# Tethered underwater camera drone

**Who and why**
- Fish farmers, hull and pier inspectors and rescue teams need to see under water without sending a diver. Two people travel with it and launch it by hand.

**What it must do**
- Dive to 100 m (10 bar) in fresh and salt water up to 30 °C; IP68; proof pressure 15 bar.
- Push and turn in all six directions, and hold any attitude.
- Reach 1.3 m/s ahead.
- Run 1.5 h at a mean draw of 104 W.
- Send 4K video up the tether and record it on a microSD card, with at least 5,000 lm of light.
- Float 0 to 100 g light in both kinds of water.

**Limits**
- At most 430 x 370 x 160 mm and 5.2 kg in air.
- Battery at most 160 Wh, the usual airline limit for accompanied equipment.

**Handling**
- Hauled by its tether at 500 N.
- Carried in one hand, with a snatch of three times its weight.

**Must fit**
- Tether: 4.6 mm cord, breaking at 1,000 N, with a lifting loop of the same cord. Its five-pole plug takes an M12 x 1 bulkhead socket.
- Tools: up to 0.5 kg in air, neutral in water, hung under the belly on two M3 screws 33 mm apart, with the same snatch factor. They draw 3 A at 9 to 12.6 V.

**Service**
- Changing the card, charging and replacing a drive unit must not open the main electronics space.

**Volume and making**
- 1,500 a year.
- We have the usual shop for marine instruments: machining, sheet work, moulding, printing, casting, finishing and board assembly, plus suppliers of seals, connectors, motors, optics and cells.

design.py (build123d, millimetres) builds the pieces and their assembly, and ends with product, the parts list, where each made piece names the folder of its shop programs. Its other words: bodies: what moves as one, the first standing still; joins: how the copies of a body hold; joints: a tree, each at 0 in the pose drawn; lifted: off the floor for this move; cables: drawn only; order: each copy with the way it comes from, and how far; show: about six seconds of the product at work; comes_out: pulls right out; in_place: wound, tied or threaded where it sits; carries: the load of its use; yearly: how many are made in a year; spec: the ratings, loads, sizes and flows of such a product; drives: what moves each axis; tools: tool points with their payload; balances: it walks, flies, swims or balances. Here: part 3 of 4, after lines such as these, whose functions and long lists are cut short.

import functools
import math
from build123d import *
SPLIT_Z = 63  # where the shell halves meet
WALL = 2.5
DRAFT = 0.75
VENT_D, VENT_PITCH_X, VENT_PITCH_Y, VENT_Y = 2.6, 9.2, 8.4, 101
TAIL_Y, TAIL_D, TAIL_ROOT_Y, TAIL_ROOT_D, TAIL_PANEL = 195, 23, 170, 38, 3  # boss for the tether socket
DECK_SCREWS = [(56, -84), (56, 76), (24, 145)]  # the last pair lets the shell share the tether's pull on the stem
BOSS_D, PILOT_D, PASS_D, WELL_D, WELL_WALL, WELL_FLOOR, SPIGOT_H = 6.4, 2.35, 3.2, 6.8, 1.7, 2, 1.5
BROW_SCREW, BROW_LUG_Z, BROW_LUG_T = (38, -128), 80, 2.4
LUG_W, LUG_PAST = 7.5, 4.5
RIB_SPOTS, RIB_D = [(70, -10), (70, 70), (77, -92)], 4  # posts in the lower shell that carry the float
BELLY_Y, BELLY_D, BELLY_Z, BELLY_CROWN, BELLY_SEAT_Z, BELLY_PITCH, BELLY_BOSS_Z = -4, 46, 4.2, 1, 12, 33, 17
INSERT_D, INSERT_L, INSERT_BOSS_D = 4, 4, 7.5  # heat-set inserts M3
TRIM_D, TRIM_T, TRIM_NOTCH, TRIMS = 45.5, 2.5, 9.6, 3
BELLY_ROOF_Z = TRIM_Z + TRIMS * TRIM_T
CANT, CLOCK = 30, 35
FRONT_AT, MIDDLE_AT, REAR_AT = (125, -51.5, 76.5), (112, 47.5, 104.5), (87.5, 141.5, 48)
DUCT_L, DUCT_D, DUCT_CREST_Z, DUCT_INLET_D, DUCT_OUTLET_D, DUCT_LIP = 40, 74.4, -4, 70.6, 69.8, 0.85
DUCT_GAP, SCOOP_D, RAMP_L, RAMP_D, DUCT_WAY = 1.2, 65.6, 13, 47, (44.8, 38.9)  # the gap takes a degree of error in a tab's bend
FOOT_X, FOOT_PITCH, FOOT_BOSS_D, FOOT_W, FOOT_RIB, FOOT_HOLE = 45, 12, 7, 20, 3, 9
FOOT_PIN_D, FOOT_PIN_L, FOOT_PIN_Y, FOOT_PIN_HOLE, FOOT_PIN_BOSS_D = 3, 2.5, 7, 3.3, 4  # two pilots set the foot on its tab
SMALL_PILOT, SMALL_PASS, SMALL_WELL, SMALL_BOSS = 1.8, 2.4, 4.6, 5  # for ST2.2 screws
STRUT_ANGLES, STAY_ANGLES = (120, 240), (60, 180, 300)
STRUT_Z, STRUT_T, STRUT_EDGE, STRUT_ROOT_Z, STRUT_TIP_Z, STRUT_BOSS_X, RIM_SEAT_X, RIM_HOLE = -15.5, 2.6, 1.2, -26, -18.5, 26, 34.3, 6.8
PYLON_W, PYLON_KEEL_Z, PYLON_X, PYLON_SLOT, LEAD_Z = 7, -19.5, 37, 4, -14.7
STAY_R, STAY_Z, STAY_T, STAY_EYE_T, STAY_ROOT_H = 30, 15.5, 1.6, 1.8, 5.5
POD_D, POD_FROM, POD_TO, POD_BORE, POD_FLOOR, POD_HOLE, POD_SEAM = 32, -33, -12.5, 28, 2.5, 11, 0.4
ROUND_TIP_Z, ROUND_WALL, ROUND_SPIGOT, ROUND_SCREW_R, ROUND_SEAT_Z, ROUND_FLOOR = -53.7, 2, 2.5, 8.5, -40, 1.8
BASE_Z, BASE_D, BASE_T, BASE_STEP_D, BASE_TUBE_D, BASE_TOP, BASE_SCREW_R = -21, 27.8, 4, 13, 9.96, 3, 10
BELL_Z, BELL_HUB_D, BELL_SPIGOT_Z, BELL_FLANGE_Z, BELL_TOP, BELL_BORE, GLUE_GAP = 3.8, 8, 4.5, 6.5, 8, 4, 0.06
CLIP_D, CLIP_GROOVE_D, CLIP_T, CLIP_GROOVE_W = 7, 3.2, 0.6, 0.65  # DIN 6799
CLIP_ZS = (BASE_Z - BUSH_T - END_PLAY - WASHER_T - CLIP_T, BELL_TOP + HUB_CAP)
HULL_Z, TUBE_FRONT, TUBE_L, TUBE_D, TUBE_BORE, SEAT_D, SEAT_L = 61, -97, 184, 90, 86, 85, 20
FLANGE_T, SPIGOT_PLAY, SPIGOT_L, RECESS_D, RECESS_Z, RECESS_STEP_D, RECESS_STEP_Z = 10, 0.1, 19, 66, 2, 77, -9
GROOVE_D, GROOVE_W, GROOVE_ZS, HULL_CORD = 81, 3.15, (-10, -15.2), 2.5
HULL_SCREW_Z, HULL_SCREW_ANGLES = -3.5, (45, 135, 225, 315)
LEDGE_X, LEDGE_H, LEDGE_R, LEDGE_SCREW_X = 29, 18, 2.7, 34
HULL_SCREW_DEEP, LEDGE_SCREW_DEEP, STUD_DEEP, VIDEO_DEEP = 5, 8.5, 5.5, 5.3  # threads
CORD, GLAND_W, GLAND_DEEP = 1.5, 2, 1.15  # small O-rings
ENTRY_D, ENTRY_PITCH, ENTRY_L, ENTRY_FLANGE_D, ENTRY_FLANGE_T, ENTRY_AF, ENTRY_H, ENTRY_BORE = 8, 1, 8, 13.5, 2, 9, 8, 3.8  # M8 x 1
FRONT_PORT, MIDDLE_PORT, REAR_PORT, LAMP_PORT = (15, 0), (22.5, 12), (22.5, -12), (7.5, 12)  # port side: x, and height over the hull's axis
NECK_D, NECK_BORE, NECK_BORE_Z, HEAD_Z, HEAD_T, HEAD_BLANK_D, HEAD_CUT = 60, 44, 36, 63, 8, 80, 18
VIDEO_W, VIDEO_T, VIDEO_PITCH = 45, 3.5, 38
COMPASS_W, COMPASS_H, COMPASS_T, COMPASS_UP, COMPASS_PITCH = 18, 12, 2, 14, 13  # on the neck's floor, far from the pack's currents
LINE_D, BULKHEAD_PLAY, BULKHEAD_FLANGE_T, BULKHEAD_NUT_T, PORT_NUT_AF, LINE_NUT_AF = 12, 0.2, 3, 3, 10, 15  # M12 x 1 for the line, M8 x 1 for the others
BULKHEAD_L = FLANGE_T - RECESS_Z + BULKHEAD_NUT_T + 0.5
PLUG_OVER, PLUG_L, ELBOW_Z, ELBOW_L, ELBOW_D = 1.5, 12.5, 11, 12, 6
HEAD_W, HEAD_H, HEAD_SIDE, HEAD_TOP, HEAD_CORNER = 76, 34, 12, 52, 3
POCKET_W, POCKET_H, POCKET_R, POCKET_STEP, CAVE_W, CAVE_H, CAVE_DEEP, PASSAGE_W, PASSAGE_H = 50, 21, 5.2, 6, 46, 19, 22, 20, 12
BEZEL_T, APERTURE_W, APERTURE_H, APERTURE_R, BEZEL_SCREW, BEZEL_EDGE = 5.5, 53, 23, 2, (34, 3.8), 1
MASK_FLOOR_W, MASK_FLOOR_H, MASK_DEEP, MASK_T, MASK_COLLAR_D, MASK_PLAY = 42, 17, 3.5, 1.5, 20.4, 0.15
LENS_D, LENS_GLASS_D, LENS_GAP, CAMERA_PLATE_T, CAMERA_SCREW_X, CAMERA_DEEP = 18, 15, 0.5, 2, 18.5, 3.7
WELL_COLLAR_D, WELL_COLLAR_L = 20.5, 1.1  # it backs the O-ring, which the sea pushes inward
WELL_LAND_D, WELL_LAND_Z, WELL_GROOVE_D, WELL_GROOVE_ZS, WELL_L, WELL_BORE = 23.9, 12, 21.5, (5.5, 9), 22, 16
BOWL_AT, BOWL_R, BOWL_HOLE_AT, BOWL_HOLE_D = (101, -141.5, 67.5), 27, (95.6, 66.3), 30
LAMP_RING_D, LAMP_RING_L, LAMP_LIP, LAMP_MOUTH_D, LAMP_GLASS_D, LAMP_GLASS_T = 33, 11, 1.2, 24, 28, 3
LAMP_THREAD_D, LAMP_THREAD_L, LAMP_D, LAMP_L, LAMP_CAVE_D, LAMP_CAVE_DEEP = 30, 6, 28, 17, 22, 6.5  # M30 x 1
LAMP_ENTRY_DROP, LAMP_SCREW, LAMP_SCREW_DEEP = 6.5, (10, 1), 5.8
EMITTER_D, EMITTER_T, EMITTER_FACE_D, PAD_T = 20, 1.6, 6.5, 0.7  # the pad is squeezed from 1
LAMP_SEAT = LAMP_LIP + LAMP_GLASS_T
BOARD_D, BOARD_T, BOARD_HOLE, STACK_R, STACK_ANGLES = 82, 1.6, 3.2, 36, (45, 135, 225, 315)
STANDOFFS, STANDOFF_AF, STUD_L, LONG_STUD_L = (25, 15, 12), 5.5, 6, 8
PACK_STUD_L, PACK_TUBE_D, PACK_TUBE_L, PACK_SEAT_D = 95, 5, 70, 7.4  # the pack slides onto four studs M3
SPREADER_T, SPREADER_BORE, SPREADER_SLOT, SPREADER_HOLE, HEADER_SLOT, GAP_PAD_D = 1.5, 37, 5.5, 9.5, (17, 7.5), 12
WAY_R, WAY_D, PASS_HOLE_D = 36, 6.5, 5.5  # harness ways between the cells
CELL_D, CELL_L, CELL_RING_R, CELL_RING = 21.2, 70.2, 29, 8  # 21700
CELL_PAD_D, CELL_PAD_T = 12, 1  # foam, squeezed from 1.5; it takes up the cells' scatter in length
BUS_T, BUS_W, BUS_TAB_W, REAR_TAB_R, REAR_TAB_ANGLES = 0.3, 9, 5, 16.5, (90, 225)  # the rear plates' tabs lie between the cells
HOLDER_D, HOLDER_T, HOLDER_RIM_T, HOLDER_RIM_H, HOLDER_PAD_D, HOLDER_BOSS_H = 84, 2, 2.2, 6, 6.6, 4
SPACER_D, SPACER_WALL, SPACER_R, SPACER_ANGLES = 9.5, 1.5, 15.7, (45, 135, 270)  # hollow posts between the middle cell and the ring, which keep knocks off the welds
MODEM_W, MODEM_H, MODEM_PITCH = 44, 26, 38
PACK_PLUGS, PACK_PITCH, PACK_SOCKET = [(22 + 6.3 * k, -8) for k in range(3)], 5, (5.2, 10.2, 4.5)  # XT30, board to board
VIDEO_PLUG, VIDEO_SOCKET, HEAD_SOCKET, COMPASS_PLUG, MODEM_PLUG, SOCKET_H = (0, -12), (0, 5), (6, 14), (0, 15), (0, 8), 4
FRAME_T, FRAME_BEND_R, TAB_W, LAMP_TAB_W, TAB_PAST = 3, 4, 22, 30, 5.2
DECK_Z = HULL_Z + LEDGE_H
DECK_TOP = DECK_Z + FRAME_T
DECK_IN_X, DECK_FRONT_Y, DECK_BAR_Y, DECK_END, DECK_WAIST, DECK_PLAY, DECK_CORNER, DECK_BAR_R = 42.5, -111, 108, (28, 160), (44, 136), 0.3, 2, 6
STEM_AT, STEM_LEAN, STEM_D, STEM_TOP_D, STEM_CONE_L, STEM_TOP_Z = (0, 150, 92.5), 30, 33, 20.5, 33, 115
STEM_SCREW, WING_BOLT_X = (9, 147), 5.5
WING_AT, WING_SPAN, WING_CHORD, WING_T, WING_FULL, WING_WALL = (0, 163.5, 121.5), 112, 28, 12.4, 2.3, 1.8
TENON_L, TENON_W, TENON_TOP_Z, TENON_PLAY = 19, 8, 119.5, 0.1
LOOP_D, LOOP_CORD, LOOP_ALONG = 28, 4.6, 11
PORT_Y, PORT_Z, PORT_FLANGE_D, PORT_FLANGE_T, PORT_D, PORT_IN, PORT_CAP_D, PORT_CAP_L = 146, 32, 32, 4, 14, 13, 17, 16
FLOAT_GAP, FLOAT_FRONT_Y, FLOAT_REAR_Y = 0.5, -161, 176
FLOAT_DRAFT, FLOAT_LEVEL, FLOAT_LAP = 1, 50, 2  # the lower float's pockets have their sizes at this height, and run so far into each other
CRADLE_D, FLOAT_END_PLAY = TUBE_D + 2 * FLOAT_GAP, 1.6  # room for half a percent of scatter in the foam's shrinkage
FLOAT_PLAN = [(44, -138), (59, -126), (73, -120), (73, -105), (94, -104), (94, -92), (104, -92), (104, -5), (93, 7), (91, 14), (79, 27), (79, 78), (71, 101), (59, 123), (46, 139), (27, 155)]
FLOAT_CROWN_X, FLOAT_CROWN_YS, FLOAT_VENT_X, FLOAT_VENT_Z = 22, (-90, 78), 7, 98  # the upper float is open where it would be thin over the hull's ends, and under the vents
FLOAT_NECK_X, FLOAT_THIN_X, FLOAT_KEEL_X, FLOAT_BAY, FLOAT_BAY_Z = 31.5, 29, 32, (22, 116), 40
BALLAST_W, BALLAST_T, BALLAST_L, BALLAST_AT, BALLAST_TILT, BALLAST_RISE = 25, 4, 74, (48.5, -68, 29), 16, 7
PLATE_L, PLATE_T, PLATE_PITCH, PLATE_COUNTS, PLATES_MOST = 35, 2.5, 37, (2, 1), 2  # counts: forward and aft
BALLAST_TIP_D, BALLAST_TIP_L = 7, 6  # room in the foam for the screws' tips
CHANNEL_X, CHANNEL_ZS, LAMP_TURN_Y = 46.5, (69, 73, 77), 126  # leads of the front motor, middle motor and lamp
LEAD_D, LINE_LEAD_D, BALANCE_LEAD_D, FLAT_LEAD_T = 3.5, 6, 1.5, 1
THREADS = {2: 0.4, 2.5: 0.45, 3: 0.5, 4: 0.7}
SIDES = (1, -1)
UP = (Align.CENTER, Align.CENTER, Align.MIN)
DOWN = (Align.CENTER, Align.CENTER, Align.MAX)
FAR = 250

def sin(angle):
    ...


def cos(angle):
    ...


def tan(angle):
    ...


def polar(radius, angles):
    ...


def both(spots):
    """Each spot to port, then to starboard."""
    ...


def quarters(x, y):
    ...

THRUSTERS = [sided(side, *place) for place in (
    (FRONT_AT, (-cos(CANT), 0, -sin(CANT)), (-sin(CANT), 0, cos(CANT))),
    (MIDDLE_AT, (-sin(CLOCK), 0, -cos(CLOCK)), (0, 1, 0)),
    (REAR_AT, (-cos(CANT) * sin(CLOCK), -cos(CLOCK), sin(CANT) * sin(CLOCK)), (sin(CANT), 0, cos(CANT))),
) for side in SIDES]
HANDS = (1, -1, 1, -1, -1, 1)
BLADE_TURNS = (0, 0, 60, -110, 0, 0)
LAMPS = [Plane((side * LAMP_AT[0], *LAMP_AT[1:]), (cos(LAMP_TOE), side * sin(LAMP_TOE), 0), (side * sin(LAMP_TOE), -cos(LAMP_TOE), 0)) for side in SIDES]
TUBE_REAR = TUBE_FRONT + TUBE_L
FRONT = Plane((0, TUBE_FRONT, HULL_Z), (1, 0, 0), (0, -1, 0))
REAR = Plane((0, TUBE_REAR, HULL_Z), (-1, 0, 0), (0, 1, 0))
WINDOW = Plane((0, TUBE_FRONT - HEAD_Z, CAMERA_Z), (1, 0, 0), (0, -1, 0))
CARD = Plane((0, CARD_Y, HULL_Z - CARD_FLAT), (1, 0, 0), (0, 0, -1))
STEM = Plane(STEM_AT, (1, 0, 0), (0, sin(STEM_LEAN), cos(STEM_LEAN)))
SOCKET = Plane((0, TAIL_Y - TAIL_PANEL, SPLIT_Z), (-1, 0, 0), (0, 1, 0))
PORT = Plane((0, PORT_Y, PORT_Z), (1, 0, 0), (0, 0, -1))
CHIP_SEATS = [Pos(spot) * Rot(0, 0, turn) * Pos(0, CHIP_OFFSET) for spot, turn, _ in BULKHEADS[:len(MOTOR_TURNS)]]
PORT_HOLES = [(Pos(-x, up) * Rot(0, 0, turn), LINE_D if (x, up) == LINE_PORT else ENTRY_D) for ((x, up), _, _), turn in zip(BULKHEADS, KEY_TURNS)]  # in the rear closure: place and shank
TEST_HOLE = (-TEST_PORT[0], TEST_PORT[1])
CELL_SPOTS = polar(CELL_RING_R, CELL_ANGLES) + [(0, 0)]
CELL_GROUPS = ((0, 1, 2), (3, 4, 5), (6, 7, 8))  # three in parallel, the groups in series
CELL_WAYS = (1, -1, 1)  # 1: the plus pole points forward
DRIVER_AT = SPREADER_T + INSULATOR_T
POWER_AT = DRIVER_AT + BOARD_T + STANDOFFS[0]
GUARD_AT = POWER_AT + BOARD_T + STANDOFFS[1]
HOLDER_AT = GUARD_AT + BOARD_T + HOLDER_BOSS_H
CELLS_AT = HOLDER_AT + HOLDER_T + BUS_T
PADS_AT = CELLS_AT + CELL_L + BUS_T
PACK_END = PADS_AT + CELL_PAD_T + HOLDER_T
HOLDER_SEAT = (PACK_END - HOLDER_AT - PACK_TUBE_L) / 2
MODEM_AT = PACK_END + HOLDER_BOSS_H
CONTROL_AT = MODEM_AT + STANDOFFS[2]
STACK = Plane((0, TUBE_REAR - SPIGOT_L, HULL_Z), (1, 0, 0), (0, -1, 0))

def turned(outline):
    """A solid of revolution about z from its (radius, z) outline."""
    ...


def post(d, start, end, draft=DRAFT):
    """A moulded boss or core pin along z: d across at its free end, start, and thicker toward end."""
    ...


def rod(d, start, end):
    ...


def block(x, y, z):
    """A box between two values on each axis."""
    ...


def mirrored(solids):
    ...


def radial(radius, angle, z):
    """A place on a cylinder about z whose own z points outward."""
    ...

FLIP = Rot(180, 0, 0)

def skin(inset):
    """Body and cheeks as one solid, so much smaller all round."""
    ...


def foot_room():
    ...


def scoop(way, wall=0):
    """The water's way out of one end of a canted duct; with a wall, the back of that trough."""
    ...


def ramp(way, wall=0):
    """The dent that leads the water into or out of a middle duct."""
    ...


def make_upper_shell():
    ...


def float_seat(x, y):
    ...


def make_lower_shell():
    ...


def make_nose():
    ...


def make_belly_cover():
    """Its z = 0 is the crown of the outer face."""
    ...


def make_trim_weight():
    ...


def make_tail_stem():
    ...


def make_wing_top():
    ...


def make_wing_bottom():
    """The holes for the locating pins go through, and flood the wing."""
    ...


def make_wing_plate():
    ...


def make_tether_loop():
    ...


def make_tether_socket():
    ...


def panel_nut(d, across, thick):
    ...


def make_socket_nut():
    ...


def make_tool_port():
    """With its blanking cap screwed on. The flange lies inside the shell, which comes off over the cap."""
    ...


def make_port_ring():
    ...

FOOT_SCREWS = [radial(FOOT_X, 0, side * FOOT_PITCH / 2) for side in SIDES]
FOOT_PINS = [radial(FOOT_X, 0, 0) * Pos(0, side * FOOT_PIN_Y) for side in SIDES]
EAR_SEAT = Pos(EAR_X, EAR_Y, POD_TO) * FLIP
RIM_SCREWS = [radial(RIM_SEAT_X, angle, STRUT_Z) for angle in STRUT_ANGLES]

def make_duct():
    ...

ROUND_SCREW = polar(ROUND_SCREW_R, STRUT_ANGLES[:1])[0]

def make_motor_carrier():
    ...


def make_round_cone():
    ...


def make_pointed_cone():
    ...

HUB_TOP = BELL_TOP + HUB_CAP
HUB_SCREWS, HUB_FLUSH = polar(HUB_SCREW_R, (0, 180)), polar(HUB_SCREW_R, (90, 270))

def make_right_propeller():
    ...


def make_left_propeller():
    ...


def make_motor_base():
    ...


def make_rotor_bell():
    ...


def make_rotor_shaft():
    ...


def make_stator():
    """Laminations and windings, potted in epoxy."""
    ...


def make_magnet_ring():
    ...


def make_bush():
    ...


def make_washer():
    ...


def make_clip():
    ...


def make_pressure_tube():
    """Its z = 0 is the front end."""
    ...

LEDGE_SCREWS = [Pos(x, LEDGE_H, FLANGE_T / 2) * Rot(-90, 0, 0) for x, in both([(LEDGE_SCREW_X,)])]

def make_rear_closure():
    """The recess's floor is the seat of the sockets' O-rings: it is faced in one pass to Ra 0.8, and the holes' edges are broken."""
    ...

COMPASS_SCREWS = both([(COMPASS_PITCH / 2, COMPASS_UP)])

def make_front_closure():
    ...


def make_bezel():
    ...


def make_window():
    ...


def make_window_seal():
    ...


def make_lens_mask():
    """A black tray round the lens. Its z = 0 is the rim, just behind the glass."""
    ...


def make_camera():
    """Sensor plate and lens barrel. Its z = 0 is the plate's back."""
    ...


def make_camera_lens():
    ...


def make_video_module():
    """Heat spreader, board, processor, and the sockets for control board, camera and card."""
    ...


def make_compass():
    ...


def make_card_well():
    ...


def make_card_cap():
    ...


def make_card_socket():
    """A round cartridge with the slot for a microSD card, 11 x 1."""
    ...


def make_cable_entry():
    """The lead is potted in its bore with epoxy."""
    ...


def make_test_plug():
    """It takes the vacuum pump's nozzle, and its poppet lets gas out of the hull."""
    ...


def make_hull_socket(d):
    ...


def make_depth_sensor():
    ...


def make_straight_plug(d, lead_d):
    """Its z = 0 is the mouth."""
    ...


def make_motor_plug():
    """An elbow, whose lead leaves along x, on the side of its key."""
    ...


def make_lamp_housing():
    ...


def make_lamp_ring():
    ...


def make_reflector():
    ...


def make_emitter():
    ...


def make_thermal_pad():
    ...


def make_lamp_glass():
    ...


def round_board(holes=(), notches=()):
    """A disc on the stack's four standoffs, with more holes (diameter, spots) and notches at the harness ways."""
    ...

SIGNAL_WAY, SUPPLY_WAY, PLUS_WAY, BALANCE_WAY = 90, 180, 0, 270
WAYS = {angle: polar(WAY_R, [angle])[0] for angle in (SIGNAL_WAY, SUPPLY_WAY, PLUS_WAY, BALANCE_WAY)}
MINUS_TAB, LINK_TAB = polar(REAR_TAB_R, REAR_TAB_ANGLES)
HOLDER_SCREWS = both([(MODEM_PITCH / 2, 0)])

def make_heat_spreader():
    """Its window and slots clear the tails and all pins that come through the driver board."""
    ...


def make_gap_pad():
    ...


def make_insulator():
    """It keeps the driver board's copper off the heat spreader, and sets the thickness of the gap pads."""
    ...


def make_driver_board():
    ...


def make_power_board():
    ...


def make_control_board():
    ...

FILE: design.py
def make_protection_board():
    """The pack's four leads pass through it, and are soldered on its open face."""
    with BuildPart() as board:
        add(round_board([(SMALL_PASS, HOLDER_SCREWS), (LEAD_D, [MINUS_TAB, WAYS[PLUS_WAY]]), (BALANCE_LEAD_D, [LINK_TAB, WAYS[BALANCE_WAY]])], [SIGNAL_WAY, SUPPLY_WAY]))
        with Locations((0, 25.5, 0)):
            with GridLocations(9, 0, 4, 1):
                Box(7, 10, 2.4, align=DOWN)
        with Locations(*PACK_PLUGS):
            Box(*PACK_SOCKET, align=DOWN)
    return board.part


def make_modem():
    with BuildPart() as modem:
        with BuildSketch():
            RectangleRounded(MODEM_W, MODEM_H, 2)
            with GridLocations(MODEM_PITCH, 0, 2, 1):
                Circle(SMALL_PASS / 2, mode=Mode.SUBTRACT)
        extrude(amount=BOARD_T)
        with Locations((0, -4, BOARD_T)):
            Box(26, 12, 3, align=UP)
        with Locations((*MODEM_PLUG, BOARD_T)):
            Box(12, 4.5, SOCKET_H, align=UP)
    return modem.part


def make_cell():
    """The plus pole is at the top."""
    with BuildPart() as cell:
        add(turned([(0, 0), (CELL_D / 2 - 0.5, 0), (CELL_D / 2, 0.5), (CELL_D / 2, CELL_L - 1), (CELL_D / 2 - 0.5, CELL_L - 0.5), (5, CELL_L - 0.5), (5, CELL_L), (0, CELL_L)]))
    return cell.part


def bus_plate(groups, tab_end):
    """A copper strip, laser-welded to the poles of these groups of cells, with a tab for its lead."""
    cells = [k for group in groups for k in CELL_GROUPS[group]]
    ring = [k for k in cells if k < CELL_RING]
    links = list(zip(ring, ring[1:])) + ([(ring[-1], CELL_RING)] if CELL_RING in cells else [])
    with BuildPart() as plate:
        with BuildSketch():
            for a, b in links:
                SlotCenterPoint(Vector(CELL_SPOTS[a]).add(Vector(CELL_SPOTS[b])) / 2, CELL_SPOTS[b], BUS_W)
            start = min((Vector(CELL_SPOTS[k]) for k in ring), key=lambda spot: round((spot - Vector(tab_end)).length, 3))
            SlotCenterPoint((start + Vector(tab_end)) / 2, tab_end, BUS_TAB_W)
        extrude(amount=BUS_T)
    return plate.part


def make_minus_plate():
    return bus_plate([0], MINUS_TAB)


def make_front_link():
    return bus_plate([0, 1], WAYS[BALANCE_WAY])


def make_rear_link():
    return bus_plate([1, 2], LINK_TAB)


def make_plus_plate():
    return bus_plate([2], WAYS[PLUS_WAY])


def make_cell_holder():
    """An insulating cap over one end of the pack, with open notches for the harnesses. Its z = 0 is the outer face."""
    rim, top = HOLDER_D / 2 - HOLDER_RIM_T, HOLDER_T + HOLDER_RIM_H
    with BuildPart() as holder:
        add(turned([(0, 0), (HOLDER_D / 2, 0), (HOLDER_D / 2 - 0.15, top), (rim + 0.1, top), (rim, HOLDER_T), (0, HOLDER_T)]))
        with BuildSketch(Plane.XY.offset(HOLDER_T)), PolarLocations(STACK_R + 0.5, len(STACK_ANGLES), STACK_ANGLES[0]):
            SlotCenterToCenter(1, PACK_SEAT_D)
        extrude(amount=HOLDER_RIM_H, taper=DRAFT)
        with Locations(*polar(STACK_R, STACK_ANGLES)):
            add(post(HOLDER_PAD_D, -HOLDER_BOSS_H, 0, 2))
            add(post(PACK_TUBE_D + GLUE_GAP, HOLDER_SEAT, top, 0.5), mode=Mode.SUBTRACT)
            add([rod(BOARD_HOLE, 0, top), post(BOARD_HOLE, 0, -HOLDER_BOSS_H, 2)], mode=Mode.SUBTRACT)
        with Locations(*polar(SPACER_R, SPACER_ANGLES)):
            add(post(SPACER_D, top, HOLDER_T))
            add(post(SPACER_D - 2 * SPACER_WALL, HOLDER_T, top), mode=Mode.SUBTRACT)
        with Locations(*HOLDER_SCREWS):
            add(post(SMALL_BOSS, -HOLDER_BOSS_H, 0, 2))
            add(rod(SMALL_PILOT, -HOLDER_BOSS_H, HOLDER_T), mode=Mode.SUBTRACT)
        with BuildSketch(), PolarLocations(WAY_R + WAY_D, len(WAYS)):
            SlotCenterToCenter(2 * WAY_D, WAY_D)
        extrude(amount=top, taper=-DRAFT, mode=Mode.SUBTRACT)
        with Locations(MINUS_TAB, LINK_TAB):
            Hole(PASS_HOLE_D / 2)
    return holder.part


def make_cell_pad():
    with BuildPart() as pad:
        Cylinder(CELL_PAD_D / 2, CELL_PAD_T, align=UP)
    return pad.part


def make_desiccant():
    with BuildPart() as bag:
        Box(26, 12, 5, align=UP)
        fillet(bag.edges(), 1.5)
    return bag.part


# ---------------------------------------------------------------- frame
def tab(face, holes, width, past):
    """A flange bent down from the deck. face: its outer face; holes: where its screws go through that face.
    Gives the plane in which the bend starts (x outward, z up, on the deck's top), the angle, the straight length and the width."""
    normal = face.z_dir
    angle = math.degrees(math.acos(normal.Z))
    out = Vector(normal.X, normal.Y, 0).normalized()
    down = out * cos(angle) - Vector(0, 0, sin(angle))
    middle = sum(holes, Vector()) / len(holes)
    corner = middle - down * ((DECK_TOP - middle.Z) / sin(angle))
    setback = (FRAME_BEND_R + FRAME_T) * tan(angle / 2)
    return Plane(corner - out * setback, out, (0, 0, 1)), angle, max((hole - corner).dot(down) for hole in holes) + past - setback, width


def foot_holes(place):
    """Diameter and place, for the screws and for the pilots."""
    return [(d, (place.location * spot).position) for d, spots in ((3.4, FOOT_SCREWS), (FOOT_PIN_HOLE, FOOT_PINS)) for spot in spots]


LAMP_BACK = -LAMP_SEAT - LAMP_L


def lamp_holes(place):
    return [place.from_local_coords((x, y, LAMP_BACK)) for x, y in both([LAMP_SCREW])]


def frame_tabs(side):
    """From the nose aft: lamp, front, middle and rear thruster."""
    lamp = LAMPS[side < 0]
    return [tab(lamp, lamp_holes(lamp), LAMP_TAB_W, TAB_PAST)] + [tab(Plane(place.origin, z_dir=-place.x_dir), [at for _, at in foot_holes(place)], TAB_W, TAB_PAST) for place in THRUSTERS[side < 0::2]]

def deck_outline():
    """The flat part of the frame: two rails along the hull, joined behind it."""
    ear, front, rear = LEDGE_X + DECK_PLAY, TUBE_FRONT - DECK_PLAY, TUBE_REAR + DECK_PLAY
    roots = [[start.from_local_coords((0, way * width / 2, 0)) for way in (-1, 1)] for start, _, _, width in frame_tabs(1)]
    lamp, fore, middle, aft = [[(p.X, p.Y) for p in root] for root in roots]
    half = [(ear, DECK_BAR_Y), (ear, rear), (DECK_IN_X, rear), (DECK_IN_X, front), (ear, front), (ear, DECK_FRONT_Y), (DECK_IN_X + 12, DECK_FRONT_Y), *lamp,
            (lamp[1][0] - 4, lamp[1][1] + 2), (fore[0][0], fore[0][1] - 6), *fore, *middle, (middle[1][0], TUBE_REAR), *aft, DECK_WAIST, DECK_END]
    among = lambda v, corners: any(math.hypot(abs(v.X) - x, v.Y - y) < 0.1 for x, y in corners)
    with BuildSketch() as outline:
        Polygon(*half, *[(-x, y) for x, y in half[::-1]], align=None)
        fillet([v for v in outline.vertices() if not among(v, lamp + fore + middle + aft + half[:1])], DECK_CORNER)
        fillet([v for v in outline.vertices() if among(v, half[:1])], DECK_BAR_R)
        with Locations(*both([(LEDGE_SCREW_X, TUBE_FRONT - FLANGE_T / 2), (LEDGE_SCREW_X, TUBE_REAR + FLANGE_T / 2), STEM_SCREW])):
            Circle(4.5 / 2, mode=Mode.SUBTRACT)
        with Locations(*both(DECK_SCREWS)):
            Circle(3.4 / 2, mode=Mode.SUBTRACT)
    return outline.sketch


def tab_holes(side):
    """For each tab, the diameters and places of its holes; the lamp's cable entry has a notch."""
    lamp = LAMPS[side < 0]
    entry = lamp.from_local_coords((0, -LAMP_ENTRY_DROP, LAMP_BACK))
    return [[(3.4, p) for p in lamp_holes(lamp)] + [(ENTRY_FLANGE_D + 0.5, entry)]] + [foot_holes(place) for place in THRUSTERS[side < 0::2]]


def bent_tab(start, angle, length, width):
    outer = FRAME_BEND_R + FRAME_T
    at = lambda radius, turn, along=0: (radius * sin(turn) + along * cos(turn), radius * cos(turn) - outer - along * sin(turn))
    with BuildPart() as flange:
        with BuildSketch(Plane.XZ):
            with BuildLine():
                for radius in (FRAME_BEND_R, outer):
                    ThreePointArc(at(radius, 0), at(radius, angle / 2), at(radius, angle))
                Polyline(at(outer, angle), at(outer, angle, length), at(FRAME_BEND_R, angle, length), at(FRAME_BEND_R, angle))
                Line(at(outer, 0), at(FRAME_BEND_R, 0))
            make_face()
        extrude(amount=width / 2, both=True)
    return start * flange.part


@functools.cache
def make_frame():
    with BuildPart() as frame:
        extrude(Pos(0, 0, DECK_Z) * deck_outline(), FRAME_T, dir=(0, 0, 1))
        for side in SIDES:
            for (start, angle, length, width), holes in zip(frame_tabs(side), tab_holes(side)):
                normal = start.x_dir * sin(angle) + Vector(0, 0, cos(angle))
                add(bent_tab(start, angle, length, width))
                add([Plane(at, z_dir=normal) * rod(d, -FRAME_T - 0.1, 0.1) for d, at in holes], mode=Mode.SUBTRACT)
    return frame.part


# ---------------------------------------------------------------- floats
def along_hull(d, start, end):
    return Plane((0, 0, HULL_Z), (1, 0, 0), (0, 1, 0)) * rod(d, start, end)


def drafted(pocket, level=FLOAT_LEVEL, way=1):
    """The pocket with its upright walls leaning: it keeps its size at this level, and widens upward (way 1) or downward."""
    solid = pocket.solid()
    walls = [face for face in solid.faces() if all(abs(face.normal_at(u, u).Z) < 1e-6 for u in (0.3, 0.6))]
    return solid.draft(walls, Plane.XY.offset(level), -way * FLOAT_DRAFT) if walls else solid


def open_round(d, flare):
    """A half circle below the x axis, whose flanks run on upward and lean outward by this angle."""
    x, y = d / 2 * cos(flare), -d / 2 * sin(flare)
    with BuildSketch() as section:
        with BuildLine():
            ThreePointArc((-x, y), (0, -d / 2), (x, y))
            Polyline((x, y), (x + FAR / 2 * tan(flare), y + FAR / 2), (-x - FAR / 2 * tan(flare), y + FAR / 2), (-x, y))
        make_face()
    return section.sketch


def trough(start, end, width):
    """A slot for a lead, open upward, whose floor runs from start to end."""
    return extrude(Face(Wire.make_polygon([start, end, (*end[:2], FAR), (*start[:2], FAR)])), width / 2, both=True, mode=Mode.PRIVATE)


HULL_SPAN, WHOLE, ALL = (TUBE_FRONT - FLANGE_T - FLOAT_END_PLAY, TUBE_REAR + FLANGE_T + FLOAT_END_PLAY), (0, FAR), (-FAR / 2, FAR / 2)
HULL_SCREW_SPANS = [(HULL_SPAN[0], TUBE_FRONT + 4.5 - HULL_SCREW_Z), (TUBE_REAR - 4.5 + HULL_SCREW_Z, HULL_SPAN[1])]
DUCT_ROOM_D = DUCT_D + 2 * DUCT_GAP
BALLASTS = [Pos(side * BALLAST_AT[0], *BALLAST_AT[1:]) * Rot(-BALLAST_RISE, -side * BALLAST_TILT, 0) for side in SIDES]  # the middle of each bar's upper face
PLATE_SPOTS = [(0, -PLATE_PITCH / 2), (0, PLATE_PITCH / 2)]


def about_middle(half, y, z=WHOLE):
    return block((-half, half), y, z)


def cradle():
    front, rear = HULL_SPAN
    return extrude(Plane((0, rear, HULL_Z), (1, 0, 0), (0, -1, 0)) * open_round(CRADLE_D, FLOAT_DRAFT), rear - front, dir=(0, -1, 0), mode=Mode.PRIVATE)


def canted_room():
    """The water's way through the front port duct, open outboard."""
    return THRUSTERS[0] * extrude(Rot(0, 0, 90) * open_round(DUCT_ROOM_D, FLOAT_DRAFT / sin(CANT)), FAR / 2, both=True, mode=Mode.PRIVATE)


def middle_rooms():
    """For the middle port duct, its foot and its dents."""
    end = DUCT_L / 2 + 2 * FLOAT_GAP
    return [THRUSTERS[2] * room for room in (rod(DUCT_ROOM_D, -end, end), foot_room(), *[ramp(way, WALL + FLOAT_GAP) for way in SIDES])]


def bowl_rooms():
    """For the port lamp's bowl, open forward."""
    radius = BOWL_R + WALL + FLOAT_GAP
    return [Pos(*BOWL_AT[:2]) * room for room in (rod(2 * radius, *WHOLE), block((-radius - 1, FAR), (-FAR, 0), WHOLE), block((0, FAR), (-FAR, radius + 1), WHOLE))]


def lower_float_pockets():
    """All are open upward, so that the float goes in from below."""
    (front, rear), (_, fy, _), my, belly, (bay_x, bay_y) = HULL_SPAN, FRONT_AT, MIDDLE_AT[1], BELLY_D / 2 + 2 * WALL, FLOAT_BAY
    lane, (low, mid, high), tab, lamp, lap = LEAD_D / 2 + FLOAT_GAP, CHANNEL_ZS, TAB_W / 2 + 2 * FLOAT_GAP, LAMP_RING_D / 2 + 3, FLOAT_LAP
    middle = [cradle(), about_middle(FLOAT_NECK_X, (-FAR, front + lap)), about_middle(HEAD_W / 2 + 1.5, (-FAR, WINDOW.origin.Y + HEAD_T + 1))]
    middle += [about_middle(FAR, span) for span in ((-FAR, FLOAT_FRONT_Y), (FLOAT_REAR_Y, FAR))]  # both ends
    middle += [about_middle(FLOAT_KEEL_X, span) for span in ((front, -66), (BELLY_Y - belly, BELLY_Y + belly))]  # where the foam would be thin, and the trim weights
    middle += [about_middle(FLOAT_THIN_X, (54, rear))] + [about_middle(36.5, span) for span in HULL_SCREW_SPANS]
    middle += [about_middle(bay_x, (rear - lap, bay_y)), about_middle(FAR, (rear - lap / 2, bay_y), (FLOAT_BAY_Z, FAR))]  # plugs
    middle += [about_middle(CHANNEL_X + lane, span, (z - lane, FAR)) for span, z in (((-76, rear), low), ((bay_y, LAMP_TURN_Y + lane), mid))]  # lead channels
    middle += [about_middle(LINE_D / 2 + 2, (rear, bay_y + 8)), about_middle(LINE_LEAD_D / 2 + 1.5, (rear, FAR)), Pos(0, PORT_Y) * rod(PORT_D + 2, *WHOLE)]  # line and tool port
    middle += [about_middle(BROW_SCREW[0] + 4.5, (BROW_SCREW[1] - 4.5, BROW_SCREW[1] + 4.5)), about_middle(BROW_SCREW[0] + 4.5, (-FAR, BROW_SCREW[1] + LUG_PAST + 1), (DECK_Z, FAR))]  # brow screws and lugs
    middle += [about_middle(54, (-76, fy), (high - 5, FAR)), about_middle(54, (fy - lane, fy + 11), (low - 9, FAR)), about_middle(56, (my + LEAD_Z - LEAD_D, my + LEAD_Z + 11), (mid - 4, FAR))]  # bends of the leads
    side = [*bowl_rooms(), LAMPS[0] * block((-lamp, FAR), (-lamp, FAR), (LAMP_BACK - ENTRY_H - 3, 4)),  # lamp, with water round it
            block((76, FAR), (-92, -76), (56, FAR)), trough((80, -78.5, 58), (CHANNEL_X, -70, high - 3), 2 * LEAD_D),  # lamp lead
            block((94, FAR), (-FAR, -88), WHOLE), block((107.5, FAR), ALL, WHOLE),  # front and middle shell screws
            canted_room(), THRUSTERS[0] * block((0, FOOT_X + 2 * FRAME_T), (-tab, tab), (-DUCT_L / 2, FAR / 2)),  # front duct, foot and tab
            trough((CHANNEL_X, fy, low - 4), (83, fy, 32), 2 * lane), block((81.5, FAR), (fy - tab, fy + tab), WHOLE),  # front motor's lead
            *middle_rooms(), THRUSTERS[2] * block((0, FOOT_X + 2 * FRAME_T), (-FOOT_PIN_Y - TAB_PAST - 1, FAR / 4), (-tab, tab)),  # middle duct and tab
            block((76, FAR), (my - DUCT_L / 2 - 1, my + DUCT_L / 2 + 1), (SPLIT_Z - 2, FAR)),  # its foot, and the sill
            trough((CHANNEL_X, my + LEAD_Z, mid - 3), (90, my + LEAD_Z, mid - 9), 2 * LEAD_D),  # middle motor's lead
            block((75, FAR), (86, FAR), WHOLE),  # rear shell screw
            frame_tabs(1)[3][0] * block((-7, FAR), (-FAR / 10, tab), (FLOAT_BAY_Z - DECK_TOP, FAR)), block((CHANNEL_X, FAR), (rear, REAR_AT[1]), (FLOAT_BAY_Z, FAR)),  # rear tab and foot
            Pos(82, REAR_AT[1]) * rod(DUCT_ROOM_D, *WHOLE),  # rear duct
            block((38, FAR), (160, FAR), WHOLE)]  # tail shell screw
    side += [Pos(x, y) * rod(8, DECK_Z - 3, FAR) for x, y in DECK_SCREWS + [STEM_SCREW]]  # screw heads
    deck = extrude(Pos(0, 0, DECK_Z) * offset(deck_outline(), 2 * FLOAT_GAP, mode=Mode.PRIVATE), FRAME_T + 1, dir=(0, 0, 1), taper=-FLOAT_DRAFT, mode=Mode.PRIVATE)
    return [drafted(pocket) for pocket in middle] + [deck] + mirrored([drafted(pocket) for pocket in side])


def ballast_pockets():
    """Open downward: the bar is glued to the roof of the first, and its screws run on into the others."""
    deep, reach = BALLAST_T + PLATES_MOST * PLATE_T, BALLAST_TIP_L
    room = (BALLASTS[0] * block((-BALLAST_W / 2, BALLAST_W / 2), (-BALLAST_L / 2, BALLAST_L / 2), (-deep, 0))).bounding_box()
    pocket = drafted(block((room.min.X - FLOAT_GAP, room.max.X + FLOAT_GAP), (room.min.Y - FLOAT_GAP, room.max.Y + FLOAT_GAP), WHOLE), room.max.Z, -1)
    tips = [(BALLASTS[0] * Pos(x, y, reach / 2)).position for x, y in PLATE_SPOTS]
    return [pocket & BALLASTS[0] * block(ALL, ALL, (-FAR, 0))] + [Pos(tip.X, tip.Y) * post(BALLAST_TIP_D, tip.Z + reach / 2, 0, FLOAT_DRAFT) for tip in tips]


def float_sockets():
    """They take the ballast, the lower shell's posts, the tool port's flange and the walls of the rear scoops."""
    return (mirrored(ballast_pockets()) + [Pos(x, y) * post(RIB_D + 3, float_seat(x, y), 0, FLOAT_DRAFT) for x, y in both(RIB_SPOTS)] +
            [Pos(0, PORT_Y) * post(PORT_FLANGE_D + 3.5 * WALL, PORT_Z + WALL + PORT_FLANGE_T + FLOAT_GAP, 0, FLOAT_DRAFT)] + [place * scoop(-1, WALL + FLOAT_GAP) for place in THRUSTERS[4:]])


@functools.cache
def pocketed_slab():
    """All that the lower float's pockets leave under the deck's top."""
    with BuildPart() as slab:
        add(block(ALL, (FLOAT_FRONT_Y - 10, FLOAT_REAR_Y + 10), (1, DECK_TOP)))
        for pocket in lower_float_pockets():
            add(pocket, mode=Mode.SUBTRACT)
    return slab.part


@functools.cache
def make_lower_float():
    slab, sockets = pocketed_slab(), float_sockets()
    with BuildPart() as foam:
        add(skin(WALL + FLOAT_GAP))
        add(slab, mode=Mode.INTERSECT)
        add(sockets, mode=Mode.SUBTRACT)
    return foam.part


def make_ballast():
    with BuildPart() as bar:
        Box(BALLAST_W, BALLAST_L, BALLAST_T, align=DOWN)
        with Locations(*PLATE_SPOTS):
            Hole(3 / 2)
    return bar.part


def make_ballast_plate():
    with BuildPart() as plate:
        with BuildSketch():
            RectangleRounded(BALLAST_W, PLATE_L, 2)
            Circle(3.4 / 2, mode=Mode.SUBTRACT)
        extrude(amount=PLATE_T)
    return plate.part


@functools.cache
def upper_float_hollow():
    """Room for the hull, its neck and screw heads, and for the lamps' rings; open downward."""
    heads = [room for span in HULL_SCREW_SPANS for room in (about_middle(LEDGE_SCREW_X + 5, span, (0, DECK_TOP + 3)), about_middle(36.5, span, (0, HULL_Z + 36)))]
    rings = [lamp * block((-LAMP_RING_D / 2, LAMP_RING_D / 2), (0, LAMP_RING_D / 2 + 2), (LAMP_BACK, 4)) for lamp in LAMPS]
    hull, *others = [drafted(room, DECK_TOP, -1) for room in (along_hull(CRADLE_D, *HULL_SPAN), along_hull(NECK_D + 2 * FLOAT_GAP, -FAR, 0), *heads, *rings)]
    return hull + others


def upper_float_pockets():
    """All are open upward."""
    (front, rear), brow, (stem_x, stem_y) = HULL_SPAN, BROW_SCREW[1] + LUG_PAST + 1, DECK_SCREWS[-1]
    middle = [about_middle(FLOAT_CROWN_X, span) for span in ((front, FLOAT_CROWN_YS[0]), (FLOAT_CROWN_YS[1], rear))]
    middle += [about_middle(half, (rear - FLOAT_LAP, VENT_Y + 2 * VENT_PITCH_Y), (z, FAR)) for half, z in ((FLOAT_VENT_X, 0), (2 * VENT_PITCH_X - 2, FLOAT_VENT_Z))]
    middle += [about_middle(STEM_D / 2 + 1, (124, FAR)), about_middle(stem_x + 5, (stem_y - 5, FAR))]  # stem and its bosses
    side = [*bowl_rooms(), canted_room(), *middle_rooms(), block((BROW_SCREW[0] - 4.5, BROW_SCREW[0] + 4.5), (-FAR, brow), WHOLE)] + [Pos(x, y) * rod(BOSS_D + 2 * FLOAT_GAP, *WHOLE) for x, y in DECK_SCREWS[:-1]]
    return [drafted(pocket, DECK_TOP) for pocket in middle] + mirrored([drafted(pocket, DECK_TOP) for pocket in side])


@functools.cache
def make_upper_float():
    hollow, pockets = upper_float_hollow(), upper_float_pockets()
    with BuildPart() as foam:
        with BuildSketch(Plane.XY.offset(DECK_TOP)):
            Polygon(*FLOAT_PLAN, *[(-x, y) for x, y in reversed(FLOAT_PLAN)], align=None)
        extrude(amount=HULL_Z)
        draft(foam.faces().filter_by(Plane.XY, reverse=True), Plane.XY.offset(DECK_TOP), FLOAT_DRAFT)
        add(skin(WALL + FLOAT_GAP), mode=Mode.INTERSECT)
        add(hollow, mode=Mode.SUBTRACT)
        add(pockets, mode=Mode.SUBTRACT)
    return foam.part


# ---------------------------------------------------------------- standard parts
def screw(outline, key=0, cross=0):
    """A screw from its outline, with a hexagon socket or a cross recess."""
    top = max(z for _, z in outline)
    with BuildPart() as part:
        add(turned(outline))
        with BuildSketch(Plane.XY.offset(top)):
            if key:
                RegularPolygon(key / 2, 6, major_radius=False)
            else:
                Rectangle(cross, cross / 5)
                Rectangle(cross / 5, cross)
        extrude(amount=-0.5 * key or -0.4 * cross, mode=Mode.SUBTRACT)
    return part.part


def shank(d, length):
    return [(0, -length), (0.38 * d, -length), (d / 2, 0.12 * d - length)]


def make_tapping_screw(d, length):
    head, high = 1.9 * d, 0.83 * d
    return screw([(0, -length), (0.1 * d, -length), (d / 2, 0.8 * d - length), (d / 2, 0), (head / 2, 0), (head / 2, 0.58 * high), (0.33 * head, high), (0, high)], cross=d)


def make_pan_screw(d, length):
    return screw([*shank(d, length), (d / 2, 0), (d, 0), (d, 0.36 * d), (0.6 * d, 0.8 * d), (0, 0.8 * d)], cross=d)


def make_cap_screw(d, length):
    head, key = {2: (3.8, 1.5), 2.5: (4.5, 2), 3: (5.5, 2.5)}[d]
    return screw([*shank(d, length), (d / 2, 0), (head / 2, 0), (head / 2, 0.9 * d), (head / 2 - 0.1 * d, d), (0, d)], key=key)


def make_button_screw(d, length):
    head, high = 1.9 * d, 0.55 * d
    return screw([*shank(d, length), (d / 2, 0), (head / 2, 0), (head / 2, 0.15 * high), (0.45 * head, 0.4 * high), (0.22 * head, high), (0, high)], key={3: 2, 4: 2.5}[d])


def make_sunk_screw(d, length):
    head = 2.24 * d / 2
    return screw([*shank(d, length), (d / 2, d / 2 - head), (head, 0), (0, 0)], key=0.6 * d)


def make_standoff(length, stud):
    undercut = 1.5 * THREADS[3]
    with BuildPart() as standoff:
        Cylinder(0.59 * STANDOFF_AF, length, align=UP)
        chamfer(standoff.edges().filter_by(GeomType.CIRCLE), 0.08 * STANDOFF_AF)
        with BuildSketch():
            RegularPolygon(STANDOFF_AF / 2, 6, major_radius=False, rotation=30)
        extrude(amount=length, mode=Mode.INTERSECT)
        with Locations((0, 0, length)):
            Cylinder(3 / 2, STUD_L, align=DOWN, mode=Mode.SUBTRACT)
        Cylinder(3 / 2 - 0.65 * THREADS[3], undercut, align=DOWN)
        with Locations((0, 0, -undercut)):
            Cylinder(3 / 2, stud - undercut, align=DOWN)
        chamfer(standoff.edges().group_by(Axis.Z)[0], 0.6 * THREADS[3])
    return standoff.part


def make_sleeve(d, bore, length):
    with BuildPart() as sleeve:
        Cylinder(d / 2, length, align=UP)
        Hole(bore / 2)
    return sleeve.part


def make_coupler(length):
    """A standoff that is tapped right through."""
    return panel_nut(3, STANDOFF_AF, length)


def make_stud(d, length):
    with BuildPart() as stud:
        Cylinder(d / 2, length, align=DOWN)
        chamfer(stud.edges().filter_by(GeomType.CIRCLE), 0.6 * THREADS[d])
    return stud.part


def make_insert():
    with BuildPart() as insert:
        Cylinder(INSERT_D / 2, INSERT_L, align=DOWN)
        Hole(3 / 2)
    return insert.part


def make_o_ring(bore, cord):
    with BuildPart() as ring:
        Torus((bore + cord) / 2, cord / 2)
    return ring.part


# ---------------------------------------------------------------- assembly
def on(places, *locals_):
    """Each local place on each of the places."""
    return [getattr(place, "location", place) * local for place in places for local in locals_ or [Location()]]


def spots(points, z=0, turn=Location()):
    return [Pos(x, y, z) * turn for x, y in points]


ROTORS = [place.location * Rot(0, 0, turn) for place, turn in zip(THRUSTERS, BLADE_TURNS)]
LAMP_SEATS = on(LAMPS, Pos(0, 0, -LAMP_SEAT))
ENTRY_SEATS = on(LAMPS, Pos(0, -LAMP_ENTRY_DROP, LAMP_BACK) * FLIP)
TEST_SEAT = REAR.location * Pos(*TEST_HOLE, FLANGE_T)
*PORT_SEATS, LINE_SEAT = [REAR.location * Pos(0, 0, RECESS_Z) * place for place, _ in PORT_HOLES]
MOTOR_SEATS, LAMP_PORT_SEATS, (TOOL_SEAT, SENSOR_SEAT) = PORT_SEATS[:6], PORT_SEATS[6:8], PORT_SEATS[8:]
NUT_SEAT, PLUG_SEAT = Pos(0, 0, FLANGE_T - RECESS_Z), Pos(0, 0, BULKHEAD_L)
ELBOW_Y = TUBE_REAR + RECESS_Z + BULKHEAD_L + ELBOW_Z
# For each pair of motors: how far the lead runs straight from the pod, and its corners on the way to the plug.
MOTOR_WAYS = [(55, [(CHANNEL_X, FRONT_AT[1], CHANNEL_ZS[0]), (CHANNEL_X, ELBOW_Y, CHANNEL_ZS[0])]),
              (46, [(CHANNEL_X, MIDDLE_AT[1] + LEAD_Z, CHANNEL_ZS[1]), (CHANNEL_X, ELBOW_Y, CHANNEL_ZS[1])]),
              (45.5, [(42, ELBOW_Y, HULL_Z + REAR_PORT[1])])]
MOTOR_CORNERS = [[Vector(side * x, y, z) for x, y, z in corners] for _, corners in MOTOR_WAYS for side in SIDES]
ELBOWS = [Plane(seat * PLUG_SEAT) for seat in MOTOR_SEATS]
HULL_SCREWS = on([FRONT, REAR], *[radial(TUBE_D / 2, angle, HULL_SCREW_Z) for angle in HULL_SCREW_ANGLES])
STACK_SPOTS = polar(STACK_R, STACK_ANGLES)
SEAL_SINK = CORD / 2 - GLAND_DEEP
OVER = Rot(0, 180, 0)

if __name__ == "__main__":
    duct, carrier, round_cone, pointed_cone = make_duct(), make_motor_carrier(), make_round_cone(), make_pointed_cone()
    right_propeller, left_propeller = make_right_propeller(), make_left_propeller()
    motor_base, stator, magnet_ring, bell, shaft = make_motor_base(), make_stator(), make_magnet_ring(), make_rotor_bell(), make_rotor_shaft()
    bush, washer, clip = make_bush(), make_washer(), make_clip()
    lamp_housing, lamp_ring, reflector, emitter, lamp_glass = make_lamp_housing(), make_lamp_ring(), make_reflector(), make_emitter(), make_lamp_glass()
    entry, cell, holder, thermal_pad, gap_pad = make_cable_entry(), make_cell(), make_cell_holder(), make_thermal_pad(), make_gap_pad()
    st22, st22_long, st29, insert, cell_pad = make_tapping_screw(2.2, 6.5), make_tapping_screw(2.2, 9.5), make_tapping_screw(2.9, 9.5), make_insert(), make_cell_pad()
    m2_pan, m25_short, m25_long = make_pan_screw(2, 5), make_cap_screw(2.5, 6), make_cap_screw(2.5, 8)
    m3_short, m3_long, m4 = make_button_screw(3, 6), make_button_screw(3, 8), make_button_screw(4, 10)
    m25_sunk, stud, pack_tube = make_sunk_screw(2.5, 10), make_stud(3, PACK_STUD_L), make_sleeve(PACK_TUBE_D, BOARD_HOLE, PACK_TUBE_L)
    driver_standoff, board_standoff, short_standoff = make_standoff(STANDOFFS[0], LONG_STUD_L), make_standoff(STANDOFFS[1], STUD_L), make_coupler(STANDOFFS[2])
    motor_socket, lamp_socket, port_nut = make_hull_socket(ENTRY_D), make_hull_socket(ENTRY_D), panel_nut(ENTRY_D, PORT_NUT_AF, BULKHEAD_NUT_T)
    motor_plug, straight_plug, trim_weight = make_motor_plug(), make_straight_plug(ENTRY_D, LEAD_D), make_trim_weight()
    ballast, ballast_plate = make_ballast(), make_ballast_plate()
    hull_seal, port_seal = make_o_ring(GROOVE_D, HULL_CORD), make_o_ring(ENTRY_D, CORD)
    lamp_seal, cap_seal = make_o_ring(LAMP_CAVE_D + 0.5, CORD), make_o_ring(WELL_GROOVE_D, CORD)
    assembly = Compound(children=[
        Location() * make_frame(),  # Frame-1
        Location() * make_upper_shell(),  # Upper shell-1
        Location() * make_lower_shell(),  # Lower shell-1
        Location() * make_nose(),  # Nose-1
        Location() * make_upper_float(),  # Upper float-1
        Location() * make_lower_float(),  # Lower float-1
        Pos(0, BELLY_Y, BELLY_Z) * make_belly_cover(),  # Belly cover-1
        *[Pos(0, BELLY_Y, BELLY_ROOF_Z - (k + 1) * TRIM_T) * trim_weight for k in range(TRIMS)],  # Trim weight
        *[place * ballast for place in BALLASTS],  # Ballast
        *[place * ballast_plate for place in on(BALLASTS, *[Pos(*spot, -BALLAST_T - (k + 1) * PLATE_T) for spot, count in zip(PLATE_SPOTS, PLATE_COUNTS) for k in range(count)])],  # Ballast plate
        *[place * m3_long for place in on(BALLASTS, *[Pos(*spot, -BALLAST_T - count * PLATE_T) * FLIP for spot, count in zip(PLATE_SPOTS, PLATE_COUNTS)])],  # Ballast screw
        STEM.location * make_tail_stem(),  # Tail stem-1
        STEM.location * Pos(0, 0, LOOP_ALONG) * make_tether_loop(),  # Tether loop-1
        Pos(WING_AT) * make_wing_bottom(),  # Wing bottom-1
        Pos(0, WING_AT[1], TENON_TOP_Z) * make_wing_plate(),  # Wing plate-1
        Pos(WING_AT) * make_wing_top(),  # Wing top-1
        SOCKET.location * make_tether_socket(),  # Tether socket-1
        SOCKET.location * Pos(0, 0, TAIL_PANEL) * make_socket_nut(),  # Socket nut-1
        PORT.location * make_tool_port(),  # Tool port-1
        PORT.location * make_port_ring(),  # Port ring-1
        *[place * duct for place in on(THRUSTERS)],  # Duct
        *[place * carrier for place in on(THRUSTERS)],  # Motor carrier
        *[place * round_cone for place in on(THRUSTERS)],  # Round cone
        *[place * pointed_cone for place in on(THRUSTERS)],  # Pointed cone
        *[place * motor_base for place in on(THRUSTERS)],  # Motor base
        *[place * stator for place in on(THRUSTERS)],  # Stator
        *[place * bush for place in on(THRUSTERS, Pos(0, 0, BASE_TOP), Pos(0, 0, BASE_Z) * FLIP)],  # Bush
        *[place * magnet_ring for place in ROTORS],  # Magnet ring
        *[place * bell for place in ROTORS],  # Rotor bell
        *[place * shaft for place in ROTORS],  # Rotor shaft
        *[place * washer for place in on(ROTORS, Pos(0, 0, CLIP_ZS[0] + CLIP_T))],  # Thrust washer
        *[place * clip for place in on(ROTORS, *[Pos(0, 0, z) for z in CLIP_ZS])],  # Shaft clip
        *[place * right_propeller for place, hand in zip(ROTORS, HANDS) if hand > 0],  # Right propeller
        *[place * left_propeller for place, hand in zip(ROTORS, HANDS) if hand < 0],  # Left propeller
        *[place * m2_pan for place in on(ROTORS, *spots(HUB_SCREWS, HUB_TOP))],  # Propeller screw
        *[place * m25_short for place in on(THRUSTERS, *spots(polar(BASE_SCREW_R, STAY_ANGLES), BASE_Z - POD_FLOOR, FLIP))],  # Motor screw
        *[place * st22 for place in on(THRUSTERS, *spots([ROUND_SCREW], ROUND_SEAT_Z, FLIP))],  # Cone screw
        *[place * st22 for place in on(THRUSTERS, *RIM_SCREWS)],  # Rim screw
        *[place * st22_long for place in on(THRUSTERS, EAR_SEAT * Pos(0, 0, POD_TO - STRUT_Z))],  # Pylon screw
        *[place * st22 for place in on(THRUSTERS, *spots(polar(STAY_R, STAY_ANGLES), STAY_Z + STAY_EYE_T))],  # Stay screw
        *[place * Pos(0, 0, FRAME_T) * st29 for place in on(THRUSTERS, *FOOT_SCREWS)],  # Foot screw
        FRONT.location * make_pressure_tube(),  # Pressure tube-1
        FRONT.location * make_front_closure(),  # Front closure-1
        REAR.location * make_rear_closure(),  # Rear closure-1
        *[place * hull_seal for place in on([FRONT, REAR], *[Pos(0, 0, z) for z in GROOVE_ZS])],  # Hull seal
        *[place * m3_short for place in HULL_SCREWS],  # Hull screw
        *[place * Pos(0, 0, FRAME_T) * m4 for place in on([FRONT, REAR], *LEDGE_SCREWS)],  # Frame screw
        *[place * entry for place in ENTRY_SEATS],  # Cable entry
        TEST_SEAT * make_test_plug(),  # Test plug-1
        *[place * motor_socket for place in MOTOR_SEATS],  # Motor socket
        *[place * lamp_socket for place in LAMP_PORT_SEATS],  # Lamp socket
        TOOL_SEAT * make_hull_socket(ENTRY_D),  # Tool socket-1
        SENSOR_SEAT * make_depth_sensor(),  # Depth sensor-1
        LINE_SEAT * make_hull_socket(LINE_D),  # Line socket-1

        *[place * Pos(0, 0, SEAL_SINK) * port_seal for place in PORT_SEATS + [TEST_SEAT] + ENTRY_SEATS],  # Port seal
        LINE_SEAT * Pos(0, 0, SEAL_SINK) * make_o_ring(LINE_D, CORD),  # Line seal-1
        *[place * NUT_SEAT * port_nut for place in PORT_SEATS],  # Port nut
        LINE_SEAT * NUT_SEAT * panel_nut(LINE_D, LINE_NUT_AF, BULKHEAD_NUT_T),  # Line nut-1
        *[place * motor_plug for place in on(ELBOWS)],  # Motor plug
        *[place * PLUG_SEAT * straight_plug for place in LAMP_PORT_SEATS],  # Lamp plug
        TOOL_SEAT * PLUG_SEAT * straight_plug,  # Tool plug-1
        LINE_SEAT * PLUG_SEAT * make_straight_plug(LINE_D, LINE_LEAD_D),  # Line plug-1
        WINDOW.location * Pos(0, 0, -CAVE_DEEP) * make_camera(),  # Camera-1
        WINDOW.location * Pos(0, 0, -CAVE_DEEP) * make_camera_lens(),  # Camera lens-1
        *[place * m2_pan for place in on([WINDOW], *spots(both([(CAMERA_SCREW_X, 0)]), CAMERA_PLATE_T - CAVE_DEEP))],  # Camera screw
        WINDOW.location * Pos(0, 0, -MASK_PLAY) * make_lens_mask(),  # Lens mask-1
        WINDOW.location * Pos(0, 0, SEAL_SINK) * make_window_seal(),  # Window seal-1
        WINDOW.location * make_window(),  # Window-1
        WINDOW.location * make_bezel(),  # Bezel-1
        *[place * m25_sunk for place in on([WINDOW], *spots(quarters(*BEZEL_SCREW), BEZEL_T))],  # Bezel screw
        FRONT.location * Pos(0, 0, RECESS_Z) * OVER * make_video_module(),  # Video module-1
        *[place * m25_long for place in on([FRONT], *spots(quarters(VIDEO_PITCH / 2, VIDEO_PITCH / 2), RECESS_Z - VIDEO_T, FLIP))],  # Video screw
        FRONT.location * Pos(0, COMPASS_UP, NECK_BORE_Z) * OVER * make_compass(),  # Compass-1
        *[place * m2_pan for place in on([FRONT], *spots(COMPASS_SCREWS, NECK_BORE_Z - COMPASS_T, FLIP))],  # Compass screw
        CARD.location * make_card_well(),  # Card well-1
        CARD.location * Pos(0, 0, SEAL_SINK) * make_o_ring(WELL_COLLAR_D, CORD),  # Well seal-1
        CARD.location * Pos(0, 0, WELL_L) * make_card_socket(),  # Card socket-1
        *[CARD.location * Pos(0, 0, z) * cap_seal for z in WELL_GROOVE_ZS],  # Cap seal
        CARD.location * make_card_cap(),  # Card cap-1
        *[place * lamp_housing for place in LAMP_SEATS],  # Lamp housing
        *[place * Pos(0, 0, -LAMP_CAVE_DEEP) * thermal_pad for place in LAMP_SEATS],  # Thermal pad
        *[place * Pos(0, 0, PAD_T - LAMP_CAVE_DEEP) * emitter for place in LAMP_SEATS],  # Emitter
        *[place * reflector for place in LAMP_SEATS],  # Reflector
        *[place * Pos(0, 0, SEAL_SINK) * lamp_seal for place in LAMP_SEATS],  # Lamp seal
        *[place * lamp_glass for place in LAMP_SEATS],  # Lamp glass
        *[place * lamp_ring for place in on(LAMPS)],  # Lamp ring
        *[place * m3_long for place in on(LAMPS, *spots(both([LAMP_SCREW]), LAMP_BACK - FRAME_T, FLIP))],  # Lamp screw
        STACK.location * make_heat_spreader(),  # Heat spreader-1
        *[place * Pos(0, 0, SPREADER_T) * gap_pad for place in on([STACK], *CHIP_SEATS)],  # Gap pad
        STACK.location * Pos(0, 0, SPREADER_T) * make_insulator(),  # Insulator-1
        STACK.location * Pos(0, 0, DRIVER_AT) * make_driver_board(),  # Driver board-1
        STACK.location * Pos(0, 0, POWER_AT) * make_power_board(),  # Power board-1
        STACK.location * Pos(0, 0, GUARD_AT) * make_protection_board(),  # Protection board-1
        STACK.location * Pos(0, 0, CONTROL_AT + BOARD_T) * OVER * make_control_board(),  # Control board-1
        *[place * driver_standoff for place in on([STACK], *spots(STACK_SPOTS, DRIVER_AT + BOARD_T))],  # Driver standoff
        *[place * board_standoff for place in on([STACK], *spots(STACK_SPOTS, POWER_AT + BOARD_T))],  # Board standoff
        *[place * stud for place in on([STACK], *spots(STACK_SPOTS, GUARD_AT - STUD_DEEP + PACK_STUD_L))],  # Pack stud
        *[place * pack_tube for place in on([STACK], *spots(STACK_SPOTS, HOLDER_AT + HOLDER_SEAT))],  # Pack standoff
        *[place * short_standoff for place in on([STACK], *spots(STACK_SPOTS, MODEM_AT))],  # Short standoff
        *[place * st22 for place in on([STACK], *spots(HOLDER_SCREWS, GUARD_AT, FLIP))],  # Pack screw
        *[place * m3_short for place in on([STACK], *spots(STACK_SPOTS, CONTROL_AT + BOARD_T))],  # Board screw
        *[place * holder for place in on([STACK], Pos(0, 0, HOLDER_AT), Pos(0, 0, PACK_END) * OVER)],  # Cell holder
        *[STACK.location * Pos(*CELL_SPOTS[k], CELLS_AT) * (Location() if way > 0 else Pos(0, 0, CELL_L) * FLIP) * cell for group, way in zip(CELL_GROUPS, CELL_WAYS) for k in group],  # Cell
        STACK.location * Pos(0, 0, CELLS_AT - BUS_T) * make_minus_plate(),  # Minus plate-1
        STACK.location * Pos(0, 0, CELLS_AT - BUS_T) * make_rear_link(),  # Rear link-1
        STACK.location * Pos(0, 0, CELLS_AT + CELL_L) * make_front_link(),  # Front link-1
        STACK.location * Pos(0, 0, CELLS_AT + CELL_L) * make_plus_plate(),  # Plus plate-1
        *[place * cell_pad for place in on([STACK], *spots(CELL_SPOTS, PADS_AT))],  # Cell pad
        STACK.location * Pos(0, 0, MODEM_AT) * make_modem(),  # Modem-1
        *[place * st22 for place in on([STACK], *spots(HOLDER_SCREWS, MODEM_AT + BOARD_T))],  # Modem screw
        STACK.location * Pos(0, -MODEM_H * 0.85, PACK_END) * make_desiccant(),  # Desiccant-1
        *[place * m4 for place in spots(both([STEM_SCREW]), DECK_Z, FLIP)],  # Stem screw
